We supply automation to builders of horizontal injection presses, who fit it to their own machines and sell it under their own guarantee. We need a swing-arm sprue picker that takes the sprue from the open mould and drops it beside the press.

1. Payload is 2 kg. Sprues are up to 10 mm thick where gripped.
2. Travels are 650 mm down, 120 mm along the press and a 90° swing. The swing must be settable down to 50°, and the place of the 120 mm travel by 50 mm. The sprue must also turn 90° about the arm's line.
3. The picker should be in and out of the mould in 1.5 s. It runs one cycle every 20 s, two shifts a day, in oil mist at up to 40 °C.
4. The sprue is released at least 850 mm to one side of the swing axis.
5. It bolts on the fixed platen's top face, into two rows of M10 threads 140 mm apart, 18, 72 and 102 mm behind the mould-side edge.
6. With the arm upright and raised, it stands at most 1.5 m above the platen and 360 mm wide. The gripper stays at least 180 mm above the platen's top face. Mass is at most 40 kg.
7. For mould changes, one person turns the picker aside by 90° without tools, and it locks at both ends.
8. The press offers air at 0.5 MPa, 230 V for at most 50 W, and 24 V signals through a 16-pole plug.
9. If air or power fails, a raised arm must not fall and the sprue must stay held. The press must not close on a lowered arm.
10. We take 600 a year. The maker is a small machine builder with fitters on hand tools. The volume carries one injection mould at most.

---

**What moves, and how hard it stops**

The time target sets the loads. 650 mm each way leaves under half a second per stroke, so I take 1.4 m/s. Arm, wrist, gripper and sprue come to about 7 kg by estimate. Lifting that at speed takes 7 × 9.81 × 1.4 = 96 W, and the press offers 50 W, so an electric drive would need its own energy store. Air cylinders do the work and electricity only controls them.

A shock absorber with 12 mm of travel stops the arm at 1.4²/(2 × 0.012) = 82 m/s², if I neglect the 1 mm that its stop sleeve keeps back. On a downward stop the sprue pulls on the jaws with 2 × (82 + 9.8) = 183 N. The beam feels about 7 × 92 = 640 N. These two numbers size most of the machine.

**One long arm**

A two-stage telescopic arm would stand lower, but it needs a second guide and a belt. A single arm 890 mm long, with the cable chain's loop above it, tops out at 1357 mm, inside the 1.5 m. I keep the single arm.

It is a 47 × 25 mm extrusion in 6063-T6 with a size 15 rail on its face. A T-slot under the rail takes fifteen sliding nuts, so nobody drills a matching pitch over 840 mm. Two ball blocks in the carriage guide it.

The lift cylinder has a 25 mm bore and pulls with 0.5 × π/4 × (25² − 10²) = 206 N. Less 69 N of weight, that gives about 20 m/s², so full speed comes within 50 mm. A 20 mm bore with an 8 mm rod pulls 132 N and needs about 110 mm.

**Beam and kick**

The carriage runs on two 20 mm hardened rods, 160 mm apart, which also tie the beam's root to its end piece. Each rod has a short ball bushing in the carriage's rear and a long one in front. A 20 mm cylinder draws the carriage out with 132 N; for some 13 kg that is 10 m/s².

The cylinder's mount clamps on the rods and can move 58 mm forward before it meets the end piece. The rear stop collar slides too, so the whole travel moves with the mould.

Extruded sides carry the bending. With the kick out and the travel set fully forward, 640 N acts 296 mm from the root's front screws: 189 N m, or about 85 MPa at the screw holes. The arm's two stops reverse it, and 6063-T6 endures only about 70 MPa without a notch, so the sides must be thicker there.

The root is keyed and pinched on a 30 mm C45 shaft. At the front bearing the moment is 640 × 0.363 = 232 N m, about 88 MPa. The two 6206 bearings sit 115 mm apart, and the front one carries 640 × 478/115 = 2.7 kN, well inside its static rating of 11 kN.

**Swing: torque where the load is**

The load on the swing grows as the arm goes out. At full reach the sprue alone asks 2 × 9.81 × 1.0 = 20 N m, and the arm adds about as much by estimate. A rotary actuator gives the same torque at every angle, which this load doesn't need. A 40 mm cylinder on a crank gives 628 N × 41 mm = 26 N m upright and 628 × 77.4 mm = 49 N m swung out. The margin at full reach is modest. Swinging back, the rod side gives only 528 N × 77 mm = 41 N m, but at full reach the weight then helps.

The crank's slot is an arc of 300 mm radius about the cylinder's lower pin when the arm is home. Moving the rod end along it cuts the swing from 90° to 45° and leaves home unchanged.

**Turning aside for a mould change**

The column's flange sits on a steel ring on the pedestal. An M24 king bolt through the middle clamps it when a lever is pulled, and a sprung pin drops into the ring at 0° and 90°.

Swung out, each stop of the arm twists the column: 7 × 82 = 570 N at 237 mm is 135 N m with the kick back, and at 415 mm, kicked out with the travel set fully forward, it is about 240 N m. I estimate the clamp at 150 N m with 200 N on the lever. It therefore just holds the stroke with the kick right back, which is to be tested, and slips further out. Then, or with a slack lever, the pin takes up to 240/0.073 = 3.3 kN. I make the pin of 42CrMo4, but its collar hammers the cast column, which needs a steel bush there.

The column turns so that the control box, not the cover, comes to the mould's side, where the cover would stand 186 − 140 = 46 mm past the platen's edge. On the box's side the picker reaches 135 mm from the swivel's axis. With the axis 110 mm behind the edge it would still stand 25 mm past, so the axis sits 140 mm behind. That costs 30 mm of reach: the arm comes down 97 mm in front of the platen with the kick back, and 275 mm at the most.

**Holding the sprue**

Plain pads at friction 0.2 would need 183/0.4 = 458 N each. The 20 mm gripper piston keeps 102 N after its spring and seal, and through the toggle links gives about 155 N a pad when shut, less on a thick sprue. So each jaw ends in a claw that closes under the sprue and passes the other's. The claws open to about 20 mm.

At the top stop the sprue jerks upward with 2 × (82 − 9.8) = 144 N, and the pads hold 0.4 × 155 = 62 N at best. A second claw on each jaw, 14 mm above the first, stops the sprue there, and the push on it turns the jaws shut.

The wrist is a rack between two 20 mm pistons. With 20 N lost in the seals, 137 N on an 8 mm pitch radius gives 1.1 N m.

**When the air or the current goes**

The valves are closed-centre, so without current each axis stops on trapped air and the jaws keep their load. Trapped air leaks, so the raised arm also gets a lock: a 10 mm pin that a spring shoots under a steel catch. The 55 N spring has it fully out at 55/236 = 0.23 MPa, before the loaded arm begins to sink, below 0.19 MPa.

An open valve would let a swung-out arm down as the supply fades: at full reach from about 0.5 × 40/49 = 0.41 MPa. So a contact in the regulator's gauge cuts the valves' current at 0.45 MPa, which stops the press too. Whether the strokes alone pull the supply down that far is to be tested.

The permit to close the mould runs through two relays in series. The controller works one. The arm-up and swung-out switches work the other directly. A plain relay could weld shut unnoticed, so both are force-guided, and the controller reads their break contacts. When the switches' relay sticks, it gives no permit. When its own sticks, it can't withhold the permit, so it lowers the arm into the mould no more.

**Making 600 a year**

The one mould goes to the ABS cover, whose curved shape and slots would be slow to fold. Pedestal, column and crank are sand castings in A356, machined at their seats and mating faces. Beam sides and arm are extruded. Carriage, root, end piece and wrist are milled from 6061. Hose and chain brackets, valve plate and control box are laser-cut and folded steel. Guides, valves, bearings and absorbers are bought, and so are all cylinders but those of wrist and gripper.

**Tubes, assembly, service**

Valves and regulator sit under the cover on one side, and the electrics in a box on the other. A 48 mm corrugated hose takes tubes and leads over to the carriage, and a drag chain takes four of them on to the arm. The kick's two tubes roll in a loop inside the beam.

The fitter builds upward: pedestal, ring, column, king bolt; then shaft and crank; then the beam's root and rods, the carriage, the mount, and the end piece and sides. The arm drops through its blocks from above, and wrist and gripper come ready from the bench. Four screws free the cover and four the box lid. Buttons on the flow controls of swing, kick and lift let trapped air out, so these axes can be moved by hand, though without air a raised arm stays locked.

**Check against the brief**

1. Payload 2 kg, 10 mm sprue: met on the arm's top stop, where the upper claws carry it, though a 10 mm sprue can first slide up about 5 mm. Not shown on the lower one: under such a sprue the claws' tips stay at least 2 × (5 − 3.5) = 3 mm apart, and 183 N can wedge them open, so they must reach further. Missed swung out with the wrist turned, where the sprue hangs lengthwise and only friction holds it: a 10 mm sprue gets some 70 N a pad, so 0.4 × 70 = 28 N against 20 N, too little until the jaws have the spring of point 9. All this is to be tested.
2. Travels of 650 mm, 120 mm and 90°, swing settable to 45°, kick movable by 58 mm, wrist 90°: met.
3. In and out in 1.5 s: missed. Two strokes at 1.4 m/s, two kicks at 0.4 m/s and 0.1 s to grip make 1.63 s before any acceleration; I expect up to 2 s. The kicks must be quicker and overlap the strokes; how far the mould allows it is to be tried, and so is whether the pads keep the sprue from sliding lengthwise when a quicker kick back stops. Seal life at this duty in oil mist is to be tested. The control box's open corners must be sealed against the mist, and its heat at 40 °C measured. One cycle every 20 s: met, at about 5 s with two more strokes and two swings of 0.75 s.
4. Release distance: met at the full 90° swing, about 1.0 m; missed below 58°, as 1.0 × sin 50° = 0.77 m. The stroke must then be longer, unless the buyer, still to be asked, allows less.
5. Platen threads: met, with holes 18, 72 and 102 mm from the edge in rows 140 mm apart.
6. Height 1357 mm of 1500, width about 320 of 360, and about 205 mm under the open jaws for 180: met. Mass, 37 kg of 40, rests partly on estimates and is to be weighed.
7. Turning aside: met, by lever (200 N) and pin (27 N). The picker then stays 5 mm behind the platen's edge. That is little, which the crane driver must know: a mould that swings over the edge can catch it. This stays open until the buyer says what gap the crane needs; the axis may have to move back.
8. Supply: met, with a 16-pin socket and a 30 W power supply that draws about 35 W of the 50.
9. Failure: met for the fall of a raised arm, missed for the sprue. That is held by trapped air alone, and as this leaks away the gripper's spring opens the jaws. A spring must shut them instead, with 2 × 20/0.4 = 100 N a pad on a 10 mm sprue, for twice its weight, and a larger piston open them; that hold is to be tested. The spring, the piston's bore and a seal round its rod have still to be worked out. A lowered or half-swung arm also rests on trapped air and may creep, so the lift and swing cylinders need rod locks. The press gets no permit to close on an arm lowered in the mould, but the press builder's safety assessment must still accept the relays and their switches. The model that follows has neither the spring-shut gripper nor the quicker kicks of point 3 yet. Both hold up its release, and so do the assessment and the other open points.
10. One mould: met, the cover's. Building 600 a year with hand tools is to be shown by a trial run.

Air use is the other price of these bores. One descent and return takes about 3.5 normal litres, and I estimate 11 for a full cycle with two descents.

design.py (build123d, millimetres) builds the pieces and their assembly, and ends with product, the parts list, where each made piece names the folder of its shop programs. Its other words: bodies: what moves as one, the first standing still; joins: how the copies of a body hold; joints: a tree, each at 0 in the pose drawn; stops: copies that meet at the end of a range; loops: pins that close a linkage; couples: gears, screws, belts and cables; springs: their two ends; cables: drawn only; order: each copy with the way it comes from, and how far; show: about six seconds of the product at work; stands: false if it is held, hung or bolted down; mounted: what a wall, door or bench holds; slings: cloth or cord fast to two bodies; edge: stands at a table's edge; yearly: how many are made in a year; spec: the ratings, loads, sizes and flows of such a product; drives: what moves each axis; tools: tool points with their payload. Part 1 of 5:

FILE: design.py
"""Pneumatic swing-arm sprue picker: 650 mm stroke, 120 mm kick, 90 degree swing, 2 kg payload."""

import functools
import math

from build123d import *


# X runs along the beam, Y across the press, Z up from the platen.
PX, NX, PY, NY, PZ, NZ = (1, 0, 0), (-1, 0, 0), (0, 1, 0), (0, -1, 0), (0, 0, 1), (0, 0, -1)
BOTH = (-1, 1)
LOW = (Align.CENTER, Align.CENTER, Align.MIN)

# Axes
SWIVEL, SWING, KICK, STROKE, WRIST_TURN = 90, 90, 120, 650, 90
AXIS_Z = 563  # swing axis over the platen
ARM_X = 237  # arm's centre with the kick at its rear stop
AIR = 0.5  # MPa

# Metric threads and screw seats. On the moving links, threads without a locknut take medium threadlocker
PITCH = {3: 0.5, 4: 0.7, 5: 0.8, 6: 1, 8: 1.25, 10: 1.5, 12: 1.75, 24: 3}
CLEARANCE = {3: 3.4, 4: 4.5, 5: 5.5, 6: 6.6, 8: 9, 10: 11}
COUNTERBORE = {3: 6.5, 4: 8, 5: 10, 6: 11, 8: 15, 10: 18}
CAP_HEAD = {3: (5.5, 2.5), 4: (7, 3), 5: (8.5, 4), 6: (10, 5), 8: (13, 6), 10: (16, 8)}  # ISO 4762: head, key
NUT_FLATS = {4: 7, 5: 8, 8: 13, 10: 16, 12: 18, 14: 21, 22: 29, 40: 46}
LOCK_WASHER = {3: (5.5, 0.45), 4: (7, 0.5), 5: (9, 0.6), 8: (13, 0.8)}  # serrated, captive on screws that clamp less than their diameter: outside, thickness
CLINCH = {3: (4.2, 6.3, 1.5), 4: (5.4, 7.9, 2)}  # self-clinching nuts: hole, body, height
G18, G18_PITCH, PORT_DEPTH = 9.728, 0.907, 6  # ISO 228 G1/8 cylinder ports
LEAD_IN, BEARING_GRIP = 0.5, 0.01  # the swing bearings are C3, in K7 bores; the wrist's outer rings slide into H7 bores
DRAFT = math.tan(math.radians(1.2))  # sand castings part on the plane y = 0

# Pedestal
FOOT_FRONT, FOOT_REAR, FOOT_W, FOOT_T = 140, -66, 176, 16  # turned aside, the picker reaches 135 toward the platen's edge
FOOT_SHOULDER, FOOT_HEEL = -14, 50  # where the rear corners are cut away
FOOT_HOLES = [(x, s * 70) for x in (38, 68, 122) for s in BOTH]  # M10 bolts into the platen
TRUNK_L, TRUNK_W, TRUNK_R, TRUNK_WALL = 122, 110, 10, 9
FLANGE_D, FLANGE_Z, RING_Z, COLUMN_Z, FLANGE_TOP = 170, 118, 130, 142, 158
CLAMP_BOSS_D, CLAMP_BOSS_Z = 46, 96
LEVER_D, LEVER_Z, LEVER_END, LEVER_TURN, LEVER_SLOT, LEVER_FLATS, LEVER_FLATS_L = 12.7, 81, -220, 30, 16, 10, 30

# Swivel: the king bolt clamps the flanges, and the sprung stop pin drops into the ring at 0 and 90 degrees to take the shocks
RING_SCREWS, RING_SINK_D = [(s * 32, t * 30) for s in BOTH for t in BOTH], 18
RING_RELIEF_D, RING_RELIEF = 130, 0.5  # the ring's top is relieved, so that the clamp grips on its outer land
KING_D, KING_THREAD, KING_NECK, KING_SEAT_Z, KING_SEAT_D = 30, 24, 20, 166, 48
KING_TIP, KING_HEX, KING_HEX_Z, KING_FLATS, KING_FLATS_Z = 58, 13, 68, 18, 88  # a hexagon to run the bolt down, and eight flats for the lever
HUB_D, HUB_BORE, HUB_H, LEVER_THREAD, LEVER_PITCH, LEVER_THREAD_L = 44, 19.5, 22, 12, 1.25, 18
THRUST_D, RACE_T, NEEDLE_T = 47, 1, 2  # AXK 3047 between two AS 3047, so that the swivel does not drag the bolt round
KING_HEAD_Z = KING_SEAT_Z + 2 * RACE_T + NEEDLE_T
STOP_R, STOP_BOSS_W, STOP_BOSS_Z, STOP_SEAT_X, STOP_STEM_D, STOP_PIN_TOP = 73, 24, 171, 66, 9, 205
STOP_HOLE, STOP_PLAY, TRACK_DEPTH = 10, 0.2, 2  # the lifted pin rides in a track whose ends lie over its two holes; shallow, so that the nose bears close under its collar
STOP_TIP, STOP_NOSE, STOP_TAPER, STOP_LIFT, STOP_GRIPS = 134, 1.5, 15, 6.5, (191, 195, 199)
STOP_COLLAR_D, STOP_COLLAR_Z, STOP_POCKET_D, STOP_POCKET_Z = 15.5, 147, 13, 165
PIN_SPRING_D, PIN_SPRING_WIRE, PIN_SPRING_COILS, PIN_SPRING_FREE = 12, 1, 6, 33  # 19 N home and 27 N lifted

# Column
COLUMN_L, COLUMN_W, COLUMN_TOP, COLUMN_R, COLUMN_WALL = 126, 118, 619, 12, 8
COLUMN_SIDE = COLUMN_W / 2
FLANGE_FLAT = -75  # clears the swing cylinder's eye
GUSSETS, GUSSET_T, GUSSET_H = (-42, 0, 42), 8, 15
BOSS_D, BOSS_FRONT, BOSS_REAR = 88, 72, -83
WINDOW_W, WINDOW_H, WINDOW_Z = 64, 140, 400  # behind the control box
SOCKET_X, SOCKET_ZS, SOCKET_HOLE, SOCKET_PITCH, SOCKET_FLANGE = 27, (208, 268), 28, 29, 37
MAINS_Z, MAINS_THREAD, MAINS_FLANGE = 311, 22, 29
GROMMET_AT = (33, 382)  # the leads enter behind the cover
COLUMN_EARTH_AT = (15, 425)  # inside, opposite the window
BOX_SCREWS = [(s * 42, z) for s in BOTH for z in (300, 495)]

# Swing shaft, in two 6206 bearings
SHAFT_D, BEARING_D, BEARING_B, SHAFT_MID_D = 30, 62, 16, 38.1
CAP_T, CAP_SPIGOT, CAP_PCD = 8, 12, 74
REAR_MOUTH_D, REAR_MOUTH_L = 62.5, 11  # both seats are bored in one pass from the front
SPACER_D, SPACER_L = 38, 21
SHAFT_REAR, SHAFT_THREAD, LOCKNUT_T = -151, 25, 7
KEY_W, KEY_H, KEY_L, KEY_SEAT, KEYWAY = 8, 7, 32, 4, 18.3  # DIN 6885 A
BEARING_FRONT, BEARING_REAR = BOSS_FRONT - CAP_SPIGOT, BOSS_REAR + CAP_SPIGOT

# Swing drive: the crank's slot is an arc about the cylinder's lower pin, so the stud sets the swing from 90 down to 45 degrees and leaves home alone
PIVOT_Z, SWING_CYL_X, SWING_BORE, SWING_STROKE, SWING_LENGTH = 179, -89, 40, 125, 300
PIN_Y = 32  # set for the full 90 degrees
SWING_LEAN = math.degrees(math.asin(PIN_Y / SWING_LENGTH))
PIN_Z = PIVOT_Z + SWING_LENGTH * math.cos(math.radians(SWING_LEAN))
STUD_D, STUD_HEX, STUD_COLLAR, STUD_JOURNAL, STUD_THREAD, EYE_W = 12, 19.05, 11, 17, 35, 16
STUD_BOSS_X = SWING_CYL_X + STUD_JOURNAL / 2 + STUD_COLLAR
CRANK_FRONT = SWING_CYL_X - STUD_JOURNAL / 2 - STUD_COLLAR
CRANK_T, CRANK_HUB_D, CRANK_HUB_REAR, CRANK_EAR_W, CRANK_EAR_H, CRANK_PINCH = 16, 56, -133, 40, 46, 29
CRANK_HUB_FRONT = BEARING_REAR - SPACER_L
CRANK_ARC, CRANK_ARM_W, CRANK_STEM_W, CRANK_SLOT = 19, 44, 44, 12.5
CRANK_FAR_ARC, CRANK_SLOT_ARC = 22, 24  # the far arm, where the stud is set, runs on to the 45 degree setting
SLIT = 2
SWING_PORTS, SWING_CAP_R, SWING_ROD_D = (33, 197), 23, 16

# Beam
BEAM_REAR, BEAM_END, BEAM_H, BEAM_INNER, BEAM_OUTER = BEARING_FRONT + SPACER_L, 631, 50, 125, 133
BEAM_L = BEAM_END - BEAM_REAR
ROOT_T, ROOT_HUB_D, ROOT_EAR_W, ROOT_EAR_H, ROOT_PINCH = 44, 70, 44, 49, 37
END_T, END_NOTCH_W, END_NOTCH_Z, END_BELLY_W, END_BELLY_Z = 28, 84, -20, 112, -40
SIDE_FLAT, SIDE_EDGE, SIDE_SEAT, SIDE_SCREW_Z, SIDE_TAP = 22, 5, 3.5, 18.5, 14
SIDE_SCREW_X = (7, 38, BEAM_L - END_T / 2)
ROD_D, ROD_Y, ROOT_SOCKET, END_SOCKET = 20, 80, 22, 14
ROD_REAR, ROD_FRONT = BEAM_REAR + ROOT_T - ROOT_SOCKET, BEAM_END - END_T + END_SOCKET
ROD_SCREW_SINK, END_WASHER_D, END_WASHER_T = 9, 44, 8

# Kick. Mount and collar slide on the rods to place the stroke. With the rear absorber screwed forward the gripper may come back
# to 60 beyond the foot, and no nearer, or its tubes meet the platen; there the chain bracket passes close by the beam's root, and the rail stop is set to 500 or less.
MOUNT_X, MOUNT_T, MOUNT_W, MOUNT_H, MOUNT_PINCH = 525, 20, 224, 44, 100
KICK_BORE, KICK_BODY, KICK_CAP_R, KICK_PORTS = 20, 204, 13, (13, 189)
NOSE_D, NOSE_L = 22, 20  # ISO 6432 nose, M22 x 1.5
KICK_ROD_OUT = 160  # rod's tip from the cylinder's face
JOINT_L, JOINT_SOCKET = 35, 12  # floating joint
STRIKER_Y, STRIKER_L, STRIKER_GRIP, STRIKER_HEAD = -25, 80, 15, 6.4  # meets the absorber in the mount
COLLAR_T, COLLAR_D, COLLAR_PINCH = 12, 36, 18
# Both kick tubes roll in a loop inside the near beam side, and slide through two guides when the mount is moved
KICK_LANES, LOOP_X, LOOP_TOP, GUIDE_XS, GUIDE_Z, GUIDE_L = {"kick back": -110, "kick out": -116.5}, -45, 17, (355, 395), -18.5, 16

# Carriage: its origin lies where the arm crosses the swing axis
CAR_REAR, CAR_FRONT, CAR_W, CAR_H, EAR_W, EAR_H = -19, 24, 138, 150, 208, 42
WAIST_Z, WAIST_DEPTH = -50, 3  # the near wing steps in under its ear
BRIDGE_X, BRIDGE_W, BRIDGE_R = 43, 70, 4
BUSH_D, BUSH_FLANGE, BUSH_FLANGE_T, BUSH_PITCH = 32, 42, 8, 30.4
REAR_BUSH_L, FRONT_BUSH_L, BUSH_PILOT = 42, 80, 8  # an LMK20UU and an LMKP20LUU on each rod share the arm's tilting moment
BLOCK_W, BLOCK_L, BLOCK_H, BLOCK_PITCH, BLOCK_Z = 34, 57, 24, 26, 47  # size 15 ball block
BLOCK_GAP = 0.05
LIFT_Y, LIFT_BORE, LIFT_CAP_R, LIFT_WAY = -44, 25, 15, 32
LIFT_BODY = 1225 - AXIS_Z + CAR_H / 2
LIFT_PORTS = (15, LIFT_BODY - 17)
LIFT_PLATE_T, LIFT_PLATE_SCREWS = 9.53, [(x, -63) for x in (-13, 17)] + [(18, -31)]
BUFFER_X, BUFFER_Y, BUFFER_D, BUFFER_L, BUFFER_NOSE = 8, 46, 14, 67, 8
SLEEVE_D, SLEEVE_BORE, SLEEVE_L = 18, 12, 15  # the hard stop, 1 before the absorber's plunger would bottom
KICK_BUFFER_Y, KICK_BUFFER_Z, KICK_BUFFER_TIP, KICK_BUFFER_L = 82, -39, -72, 117
SIDE_TAPS, HOSE_TAP_Z, LOCK_TAP_Z = (-11, 15), 39, -64
TRAY_SCREWS = [(-9, 52), (-9, 68), (15, 68)]
LOCK_T, LOCK_X, LOCK_Z = 8, 5, -144
LOCK_BORE, LOCK_BODY, LOCK_L, LOCK_PITCH, LOCK_PIN_D, LOCK_STROKE = 20, 35.5, 52, 22, 10, 10  # ISO 21287
LOCK_SPRING = (55, 75)  # N, shot and drawn back: the pin is out at 0.23 MPa, and the loaded arm only sinks below 0.19
CATCH_X, CATCH_FACE, CATCH_Z, CATCH_TOP, CATCH_LEDGE, CATCH_RAMP = (-11, 21), 67, -136, -88, 6, 20
CATCH_SINK, CATCH_TAP = 4.5, 12
SMALL_HEX = 12.7

# Arm, in the carriage's coordinates
ARM_REAR, ARM_FACE, ARM_W, ARM_WALL, ARM_FOOT, ARM_TOP = -16, 9, 47, 2.5, -114, 776
ARM_PORTS = [(-4, s * 16) for s in BOTH]
T_SLOT_W, T_SLOT_INSIDE, T_SLOT_DEPTH, T_SLOT_WALL = 6.2, 10.5, 5.5, 2  # for series 20 slot nuts, which take up the rail's pitch
T_NUT_L, T_NUT_W, T_NUT_T, T_NUT_NECK, T_NUT_NECK_H = 10, 9.5, 3, 5.8, 1.5
RAIL_W, RAIL_H, RAIL_L, RAIL_PITCH, RAIL_SINK, RAIL_TOP = 15, 12.5, 880, 60, 5.3, 769  # size 15 rail
RAIL_HOLES = [RAIL_TOP - 20 - k * RAIL_PITCH for k in range(15)]
FOOT_PLATE_T, FOOT_PLATE_FRONT, FOOT_PLATE_Y = 8, 22, (-58, 57)
PLATE_UNDER = ARM_FOOT - FOOT_PLATE_T
RAIL_STOP_Z, RAIL_STOP_H, RAIL_STOP_FRONT, RAIL_STOP_W, STRIKER_Z = 730, 35, 42, 36, 748
RAIL_STOP_SCREWS = (6.5, 17.5, 28.5)
TUBE_HOLE, TUBE_IN_Z, TUBE_OUT_Z = 22, 548, -95

# Drag chain and hose
CHAIN_X, CHAIN_W, CHAIN_H, CHAIN_PITCH, CHAIN_R, CHAIN_WALL = -37.5, 35, 24, 20, 61, 1.5
CHAIN_Y, CHAIN_MOVING_Z, CHAIN_FIXED_Z = -3, 622, 145
CHAIN_LOOP_Z = 1357 - AXIS_Z - CHAIN_R - CHAIN_H / 2
CHAIN_SCREWS, CHAIN_TAP, CHAIN_END_L = [CHAIN_X + s * 12 for s in BOTH], 10, 20
FLAG_T, FLAG_REAR, FLAG_TOP, FLAG_KNEE, FLAG_BOTTOM, FLAG_SCREWS = 1.9, -62, 664, 598, 548, (574, 592)
RIVET_NUT_D, RIVET_NUT_L = 6, 9
TRAY_T, TRAY_TOP, TRAY_BOTTOM, TRAY_TAB_TOP = 2.28, 296, 45, 108
HOSE_D, HOSE_ROOT, HOSE_WALL, HOSE_PITCH, HOSE_CROWN = 48, 41, 0.8, 8.5, 1015
HOSE_A, HOSE_B = (-32, -128, 604), (ARM_X + 2, -101, 620)  # the two glands' seats
GLAND_THREAD, GLAND_STUB, GLAND_D, GLAND_H, GLAND_BORE, GLAND_GRIP, GLAND_LUGS = 40, 13, 56, 42, 33, 17, 6
SHELF_T, TIE_Z = 2.66, 667

# Wrist: a rack between two pistons turns the shaft, module 0.8
WRIST_Z, WRIST_BOTTOM, WRIST_FRONT, WRIST_L, WRIST_R, WRIST_NECK = -156, -175, 20, 76, 18.5, 62
MODULE, TEETH, PINION_W, RACK_X, RACK_D, RACK_L = 0.8, 20, 12, -15, 20, 30
PINION_R = MODULE * TEETH / 2
RACK_TRAVEL = PINION_R * math.radians(WRIST_TURN)
BACKLASH, GROOVE_W, GROOVE_DEPTH, CAP_SEAL_DEPTH = 0.06, 2.5, 1.7, 1.15
RACK_PISTON_L, RACK_SEAL_Z, RACK_STUB, SPANNER_HOLES, SPANNER_PIN, SPANNER_DEPTH = 10, 4.5, 6.5, (-6, 6), 3, 2.5
PORT_RELIEF_D, PORT_RELIEF_L = 21, 9  # the seals go in clear of the ports' edges
WRIST_SHAFT_D, WRIST_LIP, WRIST_SHOULDER, WRIST_RELIEF = 10, 2, 13, 23
LOWER_D, LOWER_B, UPPER_D, UPPER_B = 22, 6, 26, 8  # bearings 6900 and 6000, each on its own shoulder
WRIST_CAP_T, WRIST_CAP_TAP, WRIST_CAP_SCREWS = 4.76, 6.5, [(RACK_X, 15), (RACK_X, -15), (13, 9), (13, -9)]
WRIST_SCREWS, WRIST_PORT_X, WRIST_PORT_Y, WRIST_PORT_Z = [(3, s * 25) for s in BOTH], -23, 32.5, 14  # the pistons stop short of the ports
WRIST_SCREW_SINK, THREAD_SEAL_T = 5, 1.2
PAD_D, PAD_T, PAD_HEAD, PAD_THREAD = 8, 3, 2.5, 12  # the rack's stop bolts and their urethane pads

# Gripper: its origin lies on the wrist axis at the height of the jaw pivots
GRIP_Z, GRIP_T, GRIP_W, GRIP_TOP, BARREL_Z, NOSE_Z = -320, 24, 36, 142, 60, 55
GRIP_BORE, GRIP_BORE_TOP, GRIP_PORT_Z, GRIP_SWITCH_Z = 20, 106, 103.5, 91
GRIP_SWITCH_T, GRIP_SWITCH_L, GRIP_SWITCH_TAB, GRIP_SWITCH_Y, GRIP_SWITCH_TAP = 5, 22, 2, 13.5, 7  # on the barrel's thin rear wall
GRIP_GROOVE_Y, GRIP_GROOVE_W, GRIP_GROOVE_DEPTH = 12, 4.76, 3
CLAMP_Z, CLAMP_FLAT, CLAMP_SCREW_Y, SHAFT_TIP = 119, 4, 11, 114
PLATE_T, PIVOT_Y, PIVOT_D, TAIL, CROSS, LINK_PIN, LINK_R = 4.76, 10, 5, (22, 20), (4.5, 25), 3, 3.5
TONGUE_T, TONGUE_W, TAIL_T, JAW_HUB_T, JAW_PAD_W, JAW_TIP, JAW_PAD = GRIP_T - 2 * PLATE_T, 20.4, 4.4, 14, 22, -36, -20
JAW_HUB_Z, JAW_TAIL_Z = -11, 9  # where the jaw steps down to its hub, and to its tail
CHEEK_SCREW_Y, CHEEK_SCREW_Z, NOSE_SCREW_Y = 6.5, 49.5, 13.5
LINK_L, PIVOT_GRIP = math.dist(TAIL, CROSS), 0.03
CLAW_REACH, CLAW_H, CLAW_PLAY = 3.5, 3, 0.3  # each jaw's claw, half its width, passes the other's and closes under the sprue
UPPER_CLAW = JAW_PAD + 1  # underside of each jaw's second claw, which stops the sprue when it jerks upward
GRIP_STROKE, NOSE_BOTTOM = 14, 44
PISTON_Z, PISTON_H, PISTON_STUB, GRIP_ROD_D = 76, 13, 6, 6
GRIP_SPANNER_HOLES = (-3.5, 3.5)  # inside the magnet's seat
GRIP_SEAL_Z, MAGNET_Z, MAGNET_T, MAGNET_SEAT = 3.5, 8.5, 4, 13
SPRING_D, SPRING_WIRE, SPRING_COILS, SPRING_FREE = 18, 1.3, 6, 54  # 25 N open and 40 N shut
SERRATIONS = [JAW_PAD - 1.5 - 2.3 * k for k in range(4)]

# Cover
COVER_X, COVER_W, COVER_RIM, COVER_WALL, COVER_R, COVER_DRAFT = -3, 142, -63, 3, 10, 1
COVER_TOP, COVER_BROW, COVER_KNEE, COVER_CHIN, COVER_TIP = 599, (-170, 590), (-190, 485), (-127, 283), 221
COVER_KNEE_R, COVER_WINDOW_W, COVER_WINDOW_Z, COVER_NOTCH = 150, 110, 334, 58
SCOOP_W, SCOOP_TOP, SCOOP_DEPTH, RIB_W = 68, 497, 5, 4
VENT_Y, VENT_Z, VENT_PITCH, VENT_W, VENT_SLOPE = -86, 337, 20, 4, 27
VENT_LENGTHS = (13, 21, 30, 39, 48, 56, 64, 60, 56, 52, 48)
COVER_SCREW_Y, COVER_SCREW_ZS = -74, (409, 530)
LIMITER_D, LIMITER_L, LIMITER_FLANGE, LIMITER_FLANGE_T = 7, 2.8, 8.8, 0.5  # steel sleeves take the screws' load past the plastic

# Air preparation and valves
VALVE_PLATE_T, VALVE_PLATE_Z = 2.66, (338, 562)
VALVE_FACE = -COLUMN_SIDE - VALVE_PLATE_T
REG_X, REG_Y, REG_Z, REG_SHELF, REG_NECK, GAUGE_D = -26, -88, 260, 286, 30, 42
GAUGE_SWEEP, GAUGE_TICKS, BOWL_COLLAR, BOWL_FLUTES = 270, 11, 12, 10
SUPPLY_AIR_X = 2  # regulator's outlet, dump valve and manifold's inlet; it leaves 32 across for a plug in each socket
DUMP_Z, DUMP_X, DUMP_H, DUMP_T, DUMP_COIL, DUMP_SCREWS = 364, (-27, 13), 27, 18, 32, [(-22, 8), (8, -8)]
MANIFOLD_Z, MANIFOLD_L, MANIFOLD_H, MANIFOLD_T, VALVE_T, VALVE_PITCH = 462, 114, 76, 22, 27, 19
# Each valve's lower and upper outlet; the coil at the same end puts air on it. "release" is plugged, and only vents the gripper.
STATIONS = [("swing out", "swing in"), ("wrist back", "wrist out"), ("release", "grip"), ("lift up", "lift down"), ("kick back", "kick out")]
VALVE_XS = [COVER_X + (k - 2) * VALVE_PITCH for k in range(len(STATIONS))]
OUTLETS = {name: (station, side) for station, names in enumerate(STATIONS) for side, name in zip(BOTH, names)}
VALVE_W, VALVE_L, VALVE_PORT, VALVE_FITTING, VALVE_COIL = 18, 54, 7, 14, 38
VALVE_SCREWS = [(s * 5.5, -s * 21) for s in BOTH]
PLATE_SCREWS, MANIFOLD_SCREWS = ([(COVER_X + s * 38, z) for s in BOTH for z in zs] for zs in ((345, 548), (MANIFOLD_Z - 32, MANIFOLD_Z + 32)))

# Control box
BOX_W, BOX_H, BOX_Z, BOX_T, LID_Y, LID_SKIRT = 116, 252, 387, 1.21, 111, 12
BOX_HOLE, BOX_HOLE_Z, BOX_INLET, BOX_INLET_AT, LID_SCREW_X, LID_SCREW_Y = 30, 396, 12, (84, 392), 36, 103.5
BOX_MAINS_AT = (6, 432)  # the 230 V wires have a grommet of their own
BOARD_W, BOARD_H, BOARD_T, BOARD_Z, STANDOFF = 100, 108, 1.6, 322, 8
BOARD_HOLES = [(s * (BOARD_W / 2 - 5), t * (BOARD_H / 2 - 5)) for s in BOTH for t in BOTH]
COIL_PITCH, COIL_HEADER_H = 3, 10  # one keyed plug for all coils, with a pair of pins for each
COIL_PINS = {name: (-32 + COIL_PITCH * k, 46) for k, name in enumerate((*OUTLETS, "air"))}
SWITCH_HEADERS = {name: (-41 + 12 * k, 19) for k, name in enumerate(("arm up", "sprue", "swung in", "swung out", "air low"))}
SUPPLY_HEADER, PENDANT_HEADER, PRESS_HEADER, HEADER_H = (30, 46), (23, 35), (6, -47), 7
SUPPLY_X, SUPPLY_Z, SUPPLY_HOLES = -30, 462, [(s * 13, -s * 41) for s in BOTH]
SWITCH_AT, FUSE_AT, EARTH_AT, LID_EARTH_AT = (25, 482), (25, 441), (42, 402), (42, 420)

# Tubes and leads: diameter and place in the hose's loom and in the chain's
TUBE, SMALL_TUBE, SUPPLY_TUBE, LEAD, WIRE, CORD, LOOM_WALL = 6, 4, 8, 3, 2.4, 6, 0.5
HOSE_CORES = {"kick back": (TUBE, -32), "kick out": (TUBE, -80), "lift down": (TUBE, 20), "lift up": (TUBE, -110), "lock": (SMALL_TUBE, -145), "arm up": (LEAD, -170),
              "wrist back": (SMALL_TUBE, 165), "wrist out": (SMALL_TUBE, 138), "grip": (SMALL_TUBE, 111), "sprue": (LEAD, 86)}
CHAIN_CORES = {"wrist back": (SMALL_TUBE, -1.9, -1.9), "wrist out": (SMALL_TUBE, -1.9, 1.9), "grip": (SMALL_TUBE, 1.9, 1.9), "sprue": (LEAD, 1.4, -1.4)}


def at(way, x=0, y=0, z=0, turn=0):
    """A place whose z axis points along way, out of the face that it lies on."""
    return Plane((x, y, z), PY if abs(way[0]) == 1 else PX, way).location * Rot(0, 0, turn)


def half_section(points):
    """The (radius, z) outline of a turned piece, ready to revolve about Z."""
    return Plane.XZ * Face(Wire.make_polygon(points))


def steps(start, *lengths, edge=LEAD_IN):
    """The (radius, z) outline of a solid shaft from its (diameter, end[, chamfer]) steps; every outer corner is chamfered."""
    points, z = [(0, start)], start
    for k, (d, end, *own) in enumerate(lengths):
        before, after = lengths[k - 1][0] if k else 0, lengths[k + 1][0] if k + 1 < len(lengths) else 0
        c = own[0] if own else edge
        a, b = (min(c, (d - other) / 2) if d - other > 0.5 else 0 for other in (before, after))
        points += [(d / 2 - a, z), (d / 2, z + a), (d / 2, end - b), (d / 2 - b, end)]
        z = end
    points.append((0, z))
    return [p for k, p in enumerate(points) if not k or math.dist(p, points[k - 1]) > 1e-6]


def sleeve(inside, outside, z0, z1, edge=0.3):
    a, b = inside / 2, outside / 2
    return [(a + edge, z0), (b - edge, z0), (b, z0 + edge), (b, z1 - edge), (b - edge, z1), (a + edge, z1), (a, z1 - edge), (a, z0 + edge)]


def rounded(*corners):
    """A face through (u, v) or (u, v, radius) corners, counter-clockwise."""
    face = Face(Wire.make_polygon([c[:2] for c in corners]))
    for u, v, *radius in corners:
        if radius:
            face = face.fillet_2d(radius[0], [face.vertices().sort_by_distance((u, v, 0))[0]])
    return face


def mirrored(*corners):
    """Corners of the right half, from bottom to top, with those of the left half."""
    return [*corners, *[(-u, *rest) for u, *rest in reversed(corners) if u]]


class Bore(BasePartObject):
    """A hole of (radius, depth) corners, sunk along -z of each current location."""

    _applies_to = [BuildPart._tag]

    def __init__(self, *corners):
        outline = [(0, -corners[0][1]), *[(r, -depth) for r, depth in corners]]
        if outline[-1][0]:
            outline.append((0, outline[-1][1]))
        super().__init__(Solid.revolve(half_section(outline), 360, Axis.Z), mode=Mode.SUBTRACT)


class Block(BasePartObject):
    """A box between two values on each axis."""

    _applies_to = [BuildPart._tag]

    def __init__(self, x, y, z, mode=Mode.ADD):
        spans = [sorted(span) for span in (x, y, z)]
        super().__init__(Solid.make_box(*(b - a for a, b in spans), Plane([a for a, _ in spans])), mode=mode)


def span(size, middle=0):
    return middle - size / 2, middle + size / 2


def plain(d, depth):
    Bore((d / 2, 0), (d / 2, depth))


def seat(d, depth, through=False):
    """A reamed or bored hole with its lead-in."""
    far = [(d / 2, depth - LEAD_IN), (d / 2 + LEAD_IN, depth)] if through else [(d / 2, depth)]
    Bore((d / 2 + LEAD_IN, 0), (d / 2, LEAD_IN), *far)


def tapped(d, depth, pitch=None):
    """A blind thread; the tap drill goes three pitches further."""
    pitch = pitch or PITCH[d]
    core, floor = round(d - pitch + 0.01, 1) / 2, depth + 3 * pitch
    Bore((d / 2, 0), (d / 2, depth), (core, depth), (core, floor), (0, floor + core * math.tan(math.radians(20))))


def counterbored(d, sink, depth):
    Bore((COUNTERBORE[d] / 2, 0), (COUNTERBORE[d] / 2, sink), (CLEARANCE[d] / 2, sink), (CLEARANCE[d] / 2, depth))


def countersunk(d, depth):
    """For ISO 10642: 90 degrees, 2.24 d across."""
    Bore((1.12 * d, 0), (CLEARANCE[d] / 2, 1.12 * d - CLEARANCE[d] / 2), (CLEARANCE[d] / 2, depth))


def fold(sheet, a, b, thickness, up=True):
    """Bends the sheet on plane 'sheet' 90 degrees at its edge a to b (metal on the left), with an inside radius of one thickness.
    Gives the flange's plane: origin at the middle of the bend's end, y up the flange."""
    p, q, normal = sheet.from_local_coords(a), sheet.from_local_coords(b), sheet.z_dir
    axis = Axis(p + normal * (2 * thickness if up else -thickness), (p - q) if up else (q - p))
    edge = Face(Wire.make_polygon([p, q, q + normal * thickness, p + normal * thickness]))
    revolve(edge, axis, 90)
    middle = Vertex((p + q) / 2).rotate(axis, 90).center()
    return Plane(middle, p - q, normal.rotate(Axis((0, 0, 0), axis.direction), 90))


def panel(sheet, thickness, *corners):
    extrude(sheet * rounded(*corners), thickness, dir=sheet.z_dir)


def slab(plane, face, start, end, mode=Mode.ADD):
    """Extrudes a face drawn on a principal plane from start to end along that plane's normal."""
    extrude(plane.offset(start) * face, end - start, dir=plane.z_dir, mode=mode)


def polygon(flats, sides):
    """With a flat toward +Y."""
    half = math.pi / sides
    return Face(Wire.make_polygon([Vector(0, flats / 2 / math.cos(half)).rotate(Axis.Z, math.degrees(half * (2 * k + 1))) for k in range(sides)]))


def hexagon(flats):
    return polygon(flats, 6)


def disc(d, u=0, v=0):
    return Pos(u, v) * Face(Wire.make_circle(d / 2))


def oblong(w, h, r=0, u=0, v=0):
    return rounded(*[(u + s * w / 2, v + t * h / 2, *[r] * bool(r)) for s, t in ((-1, -1), (1, -1), (1, 1), (-1, 1))])


FRONT = Plane((0, 0, 0), PX, NY)  # x and z; its normal is -y


# ---------------------------------------------------------------- pedestal and swivel


def trunk_plan(wall=0):
    x, y = TRUNK_L / 2 - wall, TRUNK_W / 2 - wall
    corner = (x - y * DRAFT, y, max(TRUNK_R - wall, 6))
    return rounded(*mirrored((corner[0], -y, corner[2]), (x, 0), corner))


@functools.cache
def pedestal_body(stock=0):
    """The outside of the pedestal; stock is what the casting carries on the faces that are machined."""
    half, rim = FOOT_W / 2, FLANGE_D / 2 + stock
    rise, lean = half * DRAFT, bool(stock) * half * DRAFT
    with BuildPart() as foot:
        front, rear = FOOT_FRONT - rise, FOOT_REAR + FOOT_HEEL * DRAFT
        side = [(front, half, 14), (FOOT_SHOULDER, half, 20), (rear, FOOT_HEEL, 12)]
        slab(Plane.XY, rounded((FOOT_FRONT, 0), *side, (FOOT_REAR, 0), *[(x, -y, r) for x, y, r in side[::-1]]), -10, 30)
        slab(Plane.YZ, rounded(*mirrored((0, -stock - lean), (half, -stock), (half, FOOT_T), (0, FOOT_T + rise))), -100, 150, Mode.INTERSECT)
    with BuildPart() as flange:
        slab(Plane.XY, disc(2 * rim), FLANGE_Z - 10, RING_Z + 10)
        slab(Plane.YZ, rounded(*mirrored((0, FLANGE_Z - rise), (half, FLANGE_Z), (half, RING_Z + stock), (0, RING_Z + stock + lean))), -100, 100, Mode.INTERSECT)
    with BuildPart() as body:
        slab(Plane.XY, trunk_plan(), FOOT_T / 2, RING_Z - 5)
        add([foot.part, flange.part])
        roots = [e for e in body.edges() if FOOT_T < e.center().Z < FLANGE_Z and e.bounding_box().size.Z < 3 and trunk_plan().distance_to((*tuple(e @ 0.5)[:2], 0)) < 0.01]
        fillet(roots, 3.5)
    return body.part


@functools.cache
def pedestal_room(stock=0):
    """The cored hollow, open below, with the clamp's boss hanging into it."""
    roof = FLANGE_Z - 2
    with BuildPart() as room:
        slab(Plane.XY, trunk_plan(TRUNK_WALL), -30, roof)
        fillet(room.edges().group_by(Axis.Z)[-1], 4)
        boss, tip = CLAMP_BOSS_D / 2, CLAMP_BOSS_Z
        revolve(Plane.XZ * rounded((0, tip), (boss, tip), (boss + 2, roof, 5), (boss + 12, roof), (boss + 12, roof + 1), (0, roof + 1)), Axis.Z, mode=Mode.SUBTRACT)
    return room.part


def lever_slot():
    """The lever may tighten as far to one side as it releases to the other, in all more than one flat of the king bolt."""
    turn = math.radians(LEVER_TURN)
    end = (TRUNK_L / 2 - 0.8) * math.tan(turn) + LEVER_D / 2 / math.cos(turn)
    return oblong(2 * end, LEVER_SLOT, 5, 0, LEVER_Z)


def make_pedestal():
    with BuildPart() as pedestal:
        add(pedestal_body())
        add(pedestal_room(), mode=Mode.SUBTRACT)
        with Locations(at(PZ, z=RING_Z)):
            plain(KING_THREAD, RING_Z - CLAMP_BOSS_Z)
        with Locations(*[at(PZ, x, y, RING_Z) for x, y in RING_SCREWS]):
            plain(8, RING_Z - FLANGE_Z + 5)
        with Locations(*[at(NZ, x, y) for x, y in FOOT_HOLES]):
            plain(CLEARANCE[10], FOOT_T + 3)
        slab(Plane.YZ, lever_slot(), -TRUNK_L / 2 - 1, -TRUNK_L / 2 + TRUNK_WALL + 6, Mode.SUBTRACT)
    return pedestal.part


def make_swivel_ring():
    height = COLUMN_Z - RING_Z
    with BuildPart() as ring:
        Cylinder(FLANGE_D / 2, height, align=LOW)
        with BuildSketch(Plane.XY.offset(height)):
            SlotArc(Edge.make_circle(STOP_R, start_angle=-SWIVEL, end_angle=0), STOP_HOLE)
        extrude(amount=-TRACK_DEPTH, mode=Mode.SUBTRACT)
        with Locations(*[Rot(0, 0, turn) * Pos(STOP_R, 0, height) for turn in (0, -SWIVEL)]):
            plain(STOP_HOLE, height)
        with Locations((0, 0, height)):
            Bore((RING_RELIEF_D / 2, 0), (RING_RELIEF_D / 2 - RING_RELIEF, RING_RELIEF))
        with Locations((0, 0, height - RING_RELIEF)):
            seat(KING_D, height)
        with Locations(*[at(PZ, x, y, height - RING_RELIEF) for x, y in RING_SCREWS]):
            Bore((RING_SINK_D / 2, 0), (CLEARANCE[8] / 2, (RING_SINK_D - CLEARANCE[8]) / 2), (CLEARANCE[8] / 2, height))
    return ring.part


def make_king_bolt():
    """The swivel's pivot; screwed down into the pedestal by the lever, it clamps the column"""
    with BuildPart() as bolt:
        revolve(half_section(steps(KING_TIP, (HUB_BORE - 0.1, CLAMP_BOSS_Z + 1), (KING_THREAD, RING_Z - 5, 2.5), (KING_NECK, RING_Z + 1), (KING_D - 0.05, KING_HEAD_Z), (HUB_D, KING_HEAD_Z + 10, 1))), Axis.Z)
        for flats, top in ((polygon(KING_FLATS, 8), KING_FLATS_Z), (hexagon(KING_HEX), KING_HEX_Z)):
            slab(Plane.XY, disc(KING_THREAD) - flats, KING_TIP, top, Mode.SUBTRACT)
    return bolt.part


def make_lever_hub():
    """Turns freely on the king bolt until the lever is screwed in"""
    with BuildPart() as hub:
        revolve(half_section(sleeve(HUB_BORE, HUB_D, *span(HUB_H), LEAD_IN)), Axis.Z)
        with Locations(at(NX, -HUB_D / 2)):
            plain(LEVER_THREAD, HUB_D / 2)
    return hub.part


def make_clamp_lever():
    """Its own set screw: the tip bears on a flat of the king bolt. Slackened with a spanner and moved on by one flat, it takes up 0.375 of bedding-in."""
    tip = KING_FLATS / 2
    with BuildPart() as lever:
        revolve(half_section(steps(tip, (LEVER_THREAD, tip + LEVER_THREAD_L, 1.5), (LEVER_D, -LEVER_END))), Axis.Z)
        for s in BOTH:
            Block((s * LEVER_FLATS / 2, s * LEVER_D), span(LEVER_D), (-LEVER_END - LEVER_FLATS_L, -LEVER_END), Mode.SUBTRACT)
    return lever.part


def make_stop_pin():
    """The tapered nose finds the hole, the collar takes the spring, and three grooves give the fingers a hold."""
    nose, stem = STOP_HOLE - STOP_PLAY, STOP_STEM_D - 0.1
    grips = [step for z in STOP_GRIPS for step in ((stem, z, 0), (stem - 1.4, z + 2))]
    outline = steps(STOP_TIP + STOP_NOSE, (nose, COLUMN_Z, 0), (STOP_COLLAR_D - 0.1, STOP_COLLAR_Z), *grips, (stem, STOP_PIN_TOP))
    with BuildPart() as pin:
        revolve(half_section([(0, STOP_TIP), (nose / 2 - STOP_NOSE * math.tan(math.radians(STOP_TAPER)), STOP_TIP), *outline[1:]]), Axis.Z)
    return pin.part


def coil_spring(d, wire, length):
    with BuildPart() as spring:
        Cylinder(d / 2, length, align=LOW)
        Cylinder(d / 2 - wire, length, align=LOW, mode=Mode.SUBTRACT)
    return spring.part


def make_pin_spring():
    return coil_spring(PIN_SPRING_D, PIN_SPRING_WIRE, STOP_POCKET_Z - STOP_COLLAR_Z)


# ---------------------------------------------------------------- column


def column_shell(wall, bottom):
    """The upright box with its barrel head, less wall on every side."""
    half, side = COLUMN_L / 2 - wall, COLUMN_SIDE - wall
    centre = COLUMN_TOP - COLUMN_SIDE
    with BuildPart() as shell:
        with BuildSketch(Plane.YZ):
            with BuildLine():
                Polyline((0, centre + side), (0, bottom), (side, bottom), (side, centre))
                RadiusArc((side, centre), (0, centre + side), -side)
            make_face()
        extrude(amount=half + 1, both=True)
        slab(Plane.XY, rounded(*mirrored((half, 0), (half - (side + 1) * DRAFT, side + 1))), bottom, COLUMN_TOP + 1, Mode.INTERSECT)
        fillet([e for e in shell.edges() if abs(e.center().X) > half / 2 and e.center().Y > 1 and e.center().Z > bottom + 1], max(COLUMN_R - wall, 5))
        mirror(about=Plane.XZ)
    return shell.part


@functools.cache
def column_body(stock=0):
    """The outside of the column; stock is what the casting carries on the faces that are machined."""
    rim, top = FLANGE_D / 2 + stock, STOP_BOSS_Z + 2.5
    rise, lean = rim * DRAFT, bool(stock) * rim * DRAFT
    with BuildPart() as flange:
        slab(Plane.YZ, rounded(*mirrored((0, COLUMN_Z - stock - lean), (rim, COLUMN_Z - stock), (rim, FLANGE_TOP), (0, FLANGE_TOP + rise))), -rim, rim)
        slab(Plane.XY, disc(2 * rim), COLUMN_Z - 10, top, Mode.INTERSECT)
        flat = FLANGE_FLAT - stock
        slab(Plane.XY, rounded((-rim - 1, -rim), (flat + lean, -rim), (flat, 0), (flat + lean, rim), (-rim - 1, rim)), COLUMN_Z - 10, top, Mode.SUBTRACT)
    with BuildPart() as body:
        add([column_shell(0, FLANGE_TOP - 5), flange.part])
        fillet([e for e in body.edges() if abs(e.center().Z - FLANGE_TOP - rise / 2) < rise and abs((e @ 0.5).Y) < COLUMN_SIDE + 0.1 and abs((e @ 0.5).X) < COLUMN_L / 2 + 0.1], 3)
        with BuildPart():
            slab(Plane.YZ, rounded(*mirrored((STOP_BOSS_W / 2, FLANGE_TOP), (STOP_BOSS_W / 2, top), (0, top + rise / 4))), COLUMN_L / 2 - 4, rim)
            slab(Plane.XY, disc(2 * rim), FLANGE_TOP, top + 2, Mode.INTERSECT)
        for x in GUSSETS:
            reach = 11 if x else 18
            for s in BOTH:
                root, toe = (Plane((x, s * y, FLANGE_TOP - 2), PX, NY) for y in (COLUMN_SIDE - 1, COLUMN_SIDE + reach))
                loft([root * oblong(GUSSET_T + 1, GUSSET_H + 3, 0, 0, GUSSET_H / 2 + 1.5), toe * oblong(GUSSET_T - 1, 2.5, 0, 0, 1.25)])
        for face, z, d in ((BOSS_FRONT, AXIS_Z, BOSS_D), (BOSS_REAR, AXIS_Z, BOSS_D), (STUD_BOSS_X, PIVOT_Z, 30)):
            way = math.copysign(1, face)
            end = face + way * stock
            with BuildPart(mode=Mode.ADD):
                slab(Plane.YZ, disc(d, 0, z), *sorted((way * (COLUMN_L / 2 - 5), end + way)))
                crown = [(end + way * lean / 2, 0), (end, d / 2 + 1), (0, d / 2 + 1), (0, -d / 2 - 1), (end, -d / 2 - 1)]
                slab(Plane.XY, rounded(*(crown if stock else crown[1:])), z - d, z + d, Mode.INTERSECT)
        on_root = lambda p: abs(math.hypot(p.Y, p.Z - AXIS_Z) - BOSS_D / 2) < 0.02 and abs(abs(p.X) - COLUMN_L / 2) < 2
        fillet([e for e in body.edges() if all(on_root(e @ t) for t in (0, 0.5, 1))], 3)
    return body.part


@functools.cache
def column_room():
    """The cored hollow with its window, round the bosses of the front bearing, the king bolt and the cylinder's stud."""
    floor = FLANGE_TOP - 2
    with BuildPart() as room:
        add(column_shell(COLUMN_WALL, floor))
        fillet(room.edges().group_by(Axis.Z)[0], 4)
        revolve(half_section([(0, floor - 1), (32, floor - 1), (27, KING_SEAT_Z + 1.5), (0, KING_SEAT_Z + 1.5)]), Axis.Z, mode=Mode.SUBTRACT)
        fillet(room.edges().filter_by(GeomType.CIRCLE).group_by(Axis.Z)[0].sort_by(SortBy.LENGTH)[-1], 3)
        with Locations(at(PX, COLUMN_L / 2, 0, AXIS_Z)):
            Bore((BOSS_D / 2, 0), (BEARING_D / 2 + 8, COLUMN_L / 2 - BEARING_FRONT + BEARING_B + 2))
        with Locations(at(NX, -COLUMN_L / 2, 0, PIVOT_Z)):
            Bore((17, 0), (13, 14))
        slab(FRONT, oblong(WINDOW_W, WINDOW_H, 12, 0, WINDOW_Z), -COLUMN_SIDE - 25, -COLUMN_SIDE + 12)
    return room.part


def cap_screws(way, x):
    return [at(way, x, 0, AXIS_Z) * Rot(0, 0, 45 + 90 * k) * Pos(CAP_PCD / 2, 0) for k in range(4)]


def socket_screws(y):
    return [at(NY, SOCKET_X + s * SOCKET_PITCH / 2, y, z + t * SOCKET_PITCH / 2) for z in SOCKET_ZS for s in BOTH for t in BOTH]


def dump_screws(y):
    return [at(NY, SUPPLY_AIR_X + x, y, DUMP_Z + z) for x, z in DUMP_SCREWS]


def make_column():
    through = COLUMN_WALL + 2
    with BuildPart() as column:
        add(column_body())
        add(column_room(), mode=Mode.SUBTRACT)
        with Locations(at(PX, BOSS_FRONT, 0, AXIS_Z)):
            seat(BEARING_D - BEARING_GRIP, BOSS_FRONT - BOSS_REAR)
        with Locations(at(NX, BOSS_REAR, 0, AXIS_Z)):
            seat(REAR_MOUTH_D, REAR_MOUTH_L)
        with Locations(*cap_screws(PX, BOSS_FRONT), *cap_screws(NX, BOSS_REAR)):
            tapped(5, 10)
        with Locations(at(NZ, z=COLUMN_Z)):
            seat(KING_D, KING_SEAT_Z - COLUMN_Z)
        with Locations(at(PZ, z=KING_SEAT_Z + 3)):
            plain(KING_SEAT_D, 3)
        Block((STOP_SEAT_X, FLANGE_D), span(2 * STOP_BOSS_W), (STOP_BOSS_Z, STOP_BOSS_Z + 10), Mode.SUBTRACT)
        with Locations(at(NZ, STOP_R, 0, COLUMN_Z)):
            seat(STOP_COLLAR_D, STOP_COLLAR_Z + STOP_LIFT - COLUMN_Z)
            plain(STOP_POCKET_D, STOP_POCKET_Z - COLUMN_Z)
            plain(STOP_STEM_D, STOP_BOSS_Z - COLUMN_Z)
        with Locations(at(NX, STUD_BOSS_X, 0, PIVOT_Z)):
            plain(STUD_D, 24)
        with Locations(*[at(NY, x, -COLUMN_SIDE, z) for x, z in (*[(SOCKET_X, z) for z in SOCKET_ZS], GROMMET_AT)]):
            plain(SOCKET_HOLE, through)
        with Locations(at(NY, SOCKET_X, -COLUMN_SIDE, MAINS_Z)):
            plain(MAINS_THREAD, through)
        with Locations(*socket_screws(-COLUMN_SIDE), *dump_screws(-COLUMN_SIDE)):
            plain(3, through)
        with Locations(at(NY, COLUMN_EARTH_AT[0], -COLUMN_SIDE, COLUMN_EARTH_AT[1])):
            plain(4, through)
        with Locations(*[at(NY, x, -COLUMN_SIDE, z) for x, z in PLATE_SCREWS + MANIFOLD_SCREWS], *[at(PY, x, COLUMN_SIDE, z) for x, z in BOX_SCREWS]):
            plain(5, through)
    return column.part


# ---------------------------------------------------------------- swing shaft and crank

SHAFT_KEYS = ((CRANK_HUB_REAR + CRANK_HUB_FRONT) / 2 + 1.5, BEAM_REAR + ROOT_T / 2)


def make_swing_shaft():
    """Along Z, which lies on the product's X."""
    slide, press, front = SHAFT_D - 0.03, SHAFT_D + 0.01, BEAM_REAR + ROOT_T - 1  # hubs h7, bearing seats k6
    shoulder = CRANK_HUB_REAR + 3
    outline = steps(SHAFT_REAR, (SHAFT_THREAD, shoulder - 3, 1), (22.8, shoulder), (slide, BEARING_REAR - 1), (press, BEARING_REAR + BEARING_B),
                    (SHAFT_MID_D, BEARING_FRONT - BEARING_B), (press, BEARING_FRONT + 1), (slide, front, 1))
    with BuildPart() as shaft:
        revolve(half_section(outline), Axis.Z)
        for z in SHAFT_KEYS:
            with BuildSketch(Plane((SHAFT_D / 2 - KEY_SEAT, 0, z), PZ, PX)):
                SlotOverall(KEY_L, KEY_W)
            extrude(amount=KEY_H, mode=Mode.SUBTRACT)
        with Locations(at(PZ, z=front)):
            tapped(10, 20)
    return shaft.part


def make_bearing_cap():
    """The spigot stops 0.1 short of the outer ring."""
    spigot, rim, bore = BEARING_D / 2 - 0.05, BOSS_D / 2, SPACER_D / 2 + 0.5
    tip = 0.1 - CAP_SPIGOT
    with BuildPart() as cap:
        revolve(half_section([(bore, -2), (26, -2), (26, tip), (spigot - LEAD_IN, tip), (spigot, tip + LEAD_IN), (spigot, 0), (rim, 0), (rim, CAP_T - 1), (rim - 1, CAP_T), (bore, CAP_T)]), Axis.Z)
        with Locations((0, 0, CAP_T)), PolarLocations(CAP_PCD / 2, 4, 45):
            countersunk(5, CAP_T)
    return cap.part


def make_shaft_spacer():
    with BuildPart() as spacer:
        revolve(half_section(sleeve(SHAFT_D + 0.1, SPACER_D, 0, SPACER_L, LEAD_IN)), Axis.Z)
    return spacer.part


def make_end_washer():
    with BuildPart() as washer:
        revolve(half_section(steps(0, (END_WASHER_D, END_WASHER_T))), Axis.Z)
        with Locations((0, 0, END_WASHER_T)):
            countersunk(10, END_WASHER_T)
    return washer.part


def crank_arc(far):
    return Pos(0, PIVOT_Z - AXIS_Z) * Edge.make_circle(SWING_LENGTH, start_angle=90 - far, end_angle=90 + CRANK_ARC)


def crank_hub():
    with BuildSketch() as hub:
        Circle(CRANK_HUB_D / 2)
        add(oblong(CRANK_EAR_W, CRANK_EAR_H, 5, 0, CRANK_EAR_H / 2))
        fillet([v for v in hub.vertices() if 15 < v.Y < 25], 8)
    return hub.sketch.face()


def crank_anchor():
    drop = AXIS_Z - PIVOT_Z - SWING_LENGTH
    with BuildSketch() as anchor:
        SlotArc(crank_arc(CRANK_FAR_ARC), CRANK_ARM_W)
        Rectangle(CRANK_STEM_W, drop, align=(Align.CENTER, Align.MAX))
        fillet([v for v in anchor.vertices() if abs(abs(v.X) - CRANK_STEM_W / 2) < 0.01 and v.Y < -1], 25)
    return anchor.sketch.face()


@functools.cache
def crank_body(stock=0):
    """Parts on the arm's rear face; stock is what the casting carries on the faces that are machined."""
    parting = Plane.YZ.offset(CRANK_FRONT - CRANK_T)
    with BuildPart() as body:
        extrude(parting * crank_anchor(), CRANK_T + stock, dir=PX, taper=1.5)
        extrude(parting * crank_hub(), CRANK_HUB_FRONT + stock - parting.origin.X, dir=PX, taper=1.5)
        extrude(-(parting * crank_hub()), parting.origin.X - CRANK_HUB_REAR + stock, taper=1.5)
    return body.part


CRANK_PINCH_X = (CRANK_HUB_REAR + CRANK_HUB_FRONT) / 2 - 2


def hub_bore(front, length, slit_to):
    """Bore, keyway and slit of a hub on the swing shaft."""
    with Locations(at(PX, front)):
        seat(SHAFT_D, length, through=True)
    Block((front - length, front), (0, KEYWAY), span(KEY_W), Mode.SUBTRACT)
    Block((front - length, front), span(SLIT), (0, slit_to), Mode.SUBTRACT)


def pinch(d, sink, half, beyond=0):
    """A pinch screw across a slit that lies half under the face: counterbore and clearance on this side, thread on the other."""
    counterbored(d, sink, half)
    plain(d, 2 * half + beyond)


def make_crank():
    """About the swing axis."""
    with BuildPart() as crank:
        add(crank_body())
        hub_bore(CRANK_HUB_FRONT, CRANK_HUB_FRONT - CRANK_HUB_REAR, CRANK_EAR_H + 1)
        with BuildSketch(Plane.YZ.offset(CRANK_FRONT)):
            SlotArc(crank_arc(CRANK_SLOT_ARC), CRANK_SLOT)
        extrude(amount=-CRANK_T, mode=Mode.SUBTRACT)
        with Locations(at(NY, CRANK_PINCH_X, -CRANK_EAR_W / 2 - 3, CRANK_PINCH)):
            pinch(8, 12, CRANK_EAR_W / 2 + 3)
    return crank.part

def make_pivot_stud():
    groove = STUD_COLLAR + STUD_JOURNAL
    with BuildPart() as stud:
        revolve(half_section(steps(-STUD_THREAD, (STUD_D, -3, 1.2), (9.4, 0), (24, STUD_COLLAR, 0), (STUD_D - 0.05, groove, 0), (10, groove + 1.3), (STUD_D - 0.05, groove + 4, 0))), Axis.Z)
        chamfer(stud.edges().group_by(Axis.Z)[-1], LEAD_IN)
        slab(Plane.XY, hexagon(STUD_HEX), -STUD_THREAD, 50, Mode.INTERSECT)
    return stud.part


# ---------------------------------------------------------------- cover, valve plate and control box


def cover_outline(inset, rim):
    """The side view: crown, brow, knee and the long slope, moved in by inset."""
    (y0, z0), (y1, z1) = COVER_KNEE, COVER_CHIN
    foot = (y1 + (y1 - y0) * (z1 - 200) / (z0 - z1), 200)
    crown = (0, COVER_TOP + (COVER_TOP - COVER_BROW[1]) * -COVER_RIM / (COVER_RIM - COVER_BROW[0]))
    line = [Vector(p) for p in (crown, COVER_BROW, COVER_KNEE, foot)]
    normals = [(b - a).normalized().rotate(Axis.Z, 90) for a, b in zip(line, line[1:])]
    shifts = [normals[0], *[(a + b) / (1 + a.dot(b)) for a, b in zip(normals, normals[1:])], normals[-1]]
    top, brow, knee, foot = (p + s * inset for p, s in zip(line, shifts))
    top = brow + (top - brow) * ((rim - brow.X) / (top.X - brow.X))
    return rounded((top.X, top.Y), (brow.X, brow.Y, COVER_R + 1 - inset), (knee.X, knee.Y, COVER_KNEE_R - inset), (foot.X, foot.Y), (rim, foot.Y))


def cover_half_width(y, inset=0):
    return COVER_W / 2 - inset + (y - COVER_RIM) * math.tan(math.radians(COVER_DRAFT))


@functools.cache
def cover_skin(inset=0):
    """The solid that the outside (inset 0) or the inside (inset one wall) bounds."""
    rim = COVER_RIM + inset
    with BuildPart() as scoop:
        lip = FRONT.offset(200)
        extrude(lip * oblong(SCOOP_W + 2 + 2 * inset, 220 + 2 * inset, 10 + inset, COVER_X, SCOOP_TOP - 110), 90, dir=PY, taper=2)
        slab(Plane.YZ, cover_outline(inset + SCOOP_DEPTH, rim), -100, 100, Mode.SUBTRACT)
    with BuildPart() as skin:
        slab(Plane.YZ, cover_outline(inset, rim), -100, 100)
        plan = [(COVER_X + s * cover_half_width(y, inset), y) for s, y in ((1, -200), (1, 0), (-1, 0), (-1, -200))]
        slab(Plane.XY, rounded(*plan), 150, 650, Mode.INTERSECT)
        fillet([e for e in skin.edges() if abs(e.center().X - COVER_X) > 50 and e.center().Y < rim - 1 and e.center().Z > 210], COVER_R - inset)
        add(scoop.part, mode=Mode.SUBTRACT)
        if not inset:
            with BuildPart():
                extrude(lip * oblong(RIB_W - 1.5, 160, 1, COVER_X, SCOOP_TOP - 94), 80, dir=PY, taper=-1)
                slab(Plane.YZ, cover_outline(2, rim), -20, 20, Mode.INTERSECT)
            (y, z), drop = COVER_CHIN, (COVER_CHIN[1] - COVER_TIP) / (COVER_RIM - COVER_CHIN[0])
            slab(Plane.YZ, rounded((y - 40, z + 40 * drop), (y - 40, 150), (COVER_RIM + 9, 150), (COVER_RIM + 9, COVER_TIP - 9 * drop)), -100, 100, Mode.SUBTRACT)
    return skin.part


CHEEK_REACH = cover_half_width(-85, COVER_WALL)
COVER_SEAT = CHEEK_REACH + LIMITER_L


def cover_notch():
    """Clears the hose's gland; it widens toward the rim for the draft."""
    half, flare = COVER_NOTCH / 2, 1.5
    return Pos(*HOSE_A[:2]) * rounded(*mirrored((half - 0.4, -half, half - 1), (half + flare, 80)))


def make_cover():
    with BuildPart() as cover:
        add(cover_skin())
        add(cover_skin(COVER_WALL), mode=Mode.SUBTRACT)
        slab(FRONT, oblong(COVER_WINDOW_W, 200, 8, COVER_X, COVER_WINDOW_Z - 100), 0, 200, Mode.SUBTRACT)
        slab(Plane.XY, cover_notch(), COVER_TOP - 25, 650, Mode.SUBTRACT)
        for s in BOTH:
            with BuildSketch(Plane.YZ.offset(COVER_X + s * (COVER_W / 2 - 6))):
                for k, length in enumerate(VENT_LENGTHS):
                    with Locations(Pos(VENT_Y, VENT_Z + k * VENT_PITCH) * Rot(0, 0, 180 - VENT_SLOPE) * Pos(length / 2, 0)):
                        SlotCenterToCenter(length, VENT_W)
            extrude(amount=s * 8, mode=Mode.SUBTRACT)
        with Locations(*cover_screws(COVER_SEAT + 1)):
            Bore((4.5, 0), (4.5, 1), (LIMITER_D / 2 + 0.1, 1), (LIMITER_D / 2 + 0.1, 5))
    return cover.part


def cover_screws(reach):
    return [at((s, 0, 0), COVER_X + s * reach, COVER_SCREW_Y, z) for s in BOTH for z in COVER_SCREW_ZS]


def make_valve_plate():
    """Carries the manifold and the dump valve, the hose's gland above, the regulator below and the cover on its two cheeks"""
    t, (low, high), tongue, foot = VALVE_PLATE_T, VALVE_PLATE_Z, COVER_NOTCH / 2 - 1, 22
    left, right = COVER_X - CHEEK_REACH + 2 * t, COVER_X + CHEEK_REACH - 2 * t
    top, bottom, cheek = HOSE_A[2] - 2 * t, REG_SHELF + 2 * t, (COVER_SCREW_ZS[0] - 12, COVER_SCREW_ZS[1] + 12)
    back, root = FRONT.offset(COLUMN_SIDE), COLUMN_SIDE + 2 * t
    with BuildPart() as plate:
        panel(back, t, (REG_X - foot, bottom), (REG_X + foot, bottom), (REG_X + foot, low, 5), (right - 5, low, 5), (right - 5, cheek[0] - 6), (right, cheek[0]),
              (right, cheek[1]), (right - 5, cheek[1] + 6), (right - 5, high, 5), (HOSE_A[0] + tongue, high, 5), (HOSE_A[0] + tongue, top), (HOSE_A[0] - tongue, top),
              (HOSE_A[0] - tongue, cheek[1] + 6), (left, cheek[1]), (left, cheek[0]), (HOSE_A[0] - tongue, cheek[0] - 6), (HOSE_A[0] - tongue, low, 5), (REG_X - foot, low, 5))
        for a, b in (((right, cheek[0]), (right, cheek[1])), ((left, cheek[1]), (left, cheek[0]))):
            half = (cheek[1] - cheek[0]) / 2
            panel(fold(back, a, b, t), t, *mirrored((half, 0), (half, 85 - root, 4)))
        panel(fold(back, (HOSE_A[0] + tongue, top), (HOSE_A[0] - tongue, top), t), t, *mirrored((tongue, 0), (tongue, tongue - HOSE_A[1] - root, 20)))
        panel(fold(back, (REG_X - foot, bottom), (REG_X + foot, bottom), t), t, *mirrored((foot, 0), (foot, foot - REG_Y - root, 15)))
        with Locations(at(PZ, *HOSE_A)):
            plain(GLAND_THREAD + 0.5, t)
        with Locations(at(NZ, REG_X, REG_Y, REG_SHELF)):
            plain(REG_NECK + 0.5, t)
        with Locations(*[at(NY, x, VALVE_FACE, z) for x, z in PLATE_SCREWS + MANIFOLD_SCREWS]):
            plain(CLEARANCE[5], t)
        with Locations(*dump_screws(VALVE_FACE)):
            plain(CLEARANCE[4], t)
        with Locations(at(NY, GROMMET_AT[0], VALVE_FACE, GROMMET_AT[1])):
            plain(SOCKET_HOLE + 8, t)
        with Locations(*cover_screws(CHEEK_REACH)):
            plain(CLINCH[4][0], t)
    return plate.part
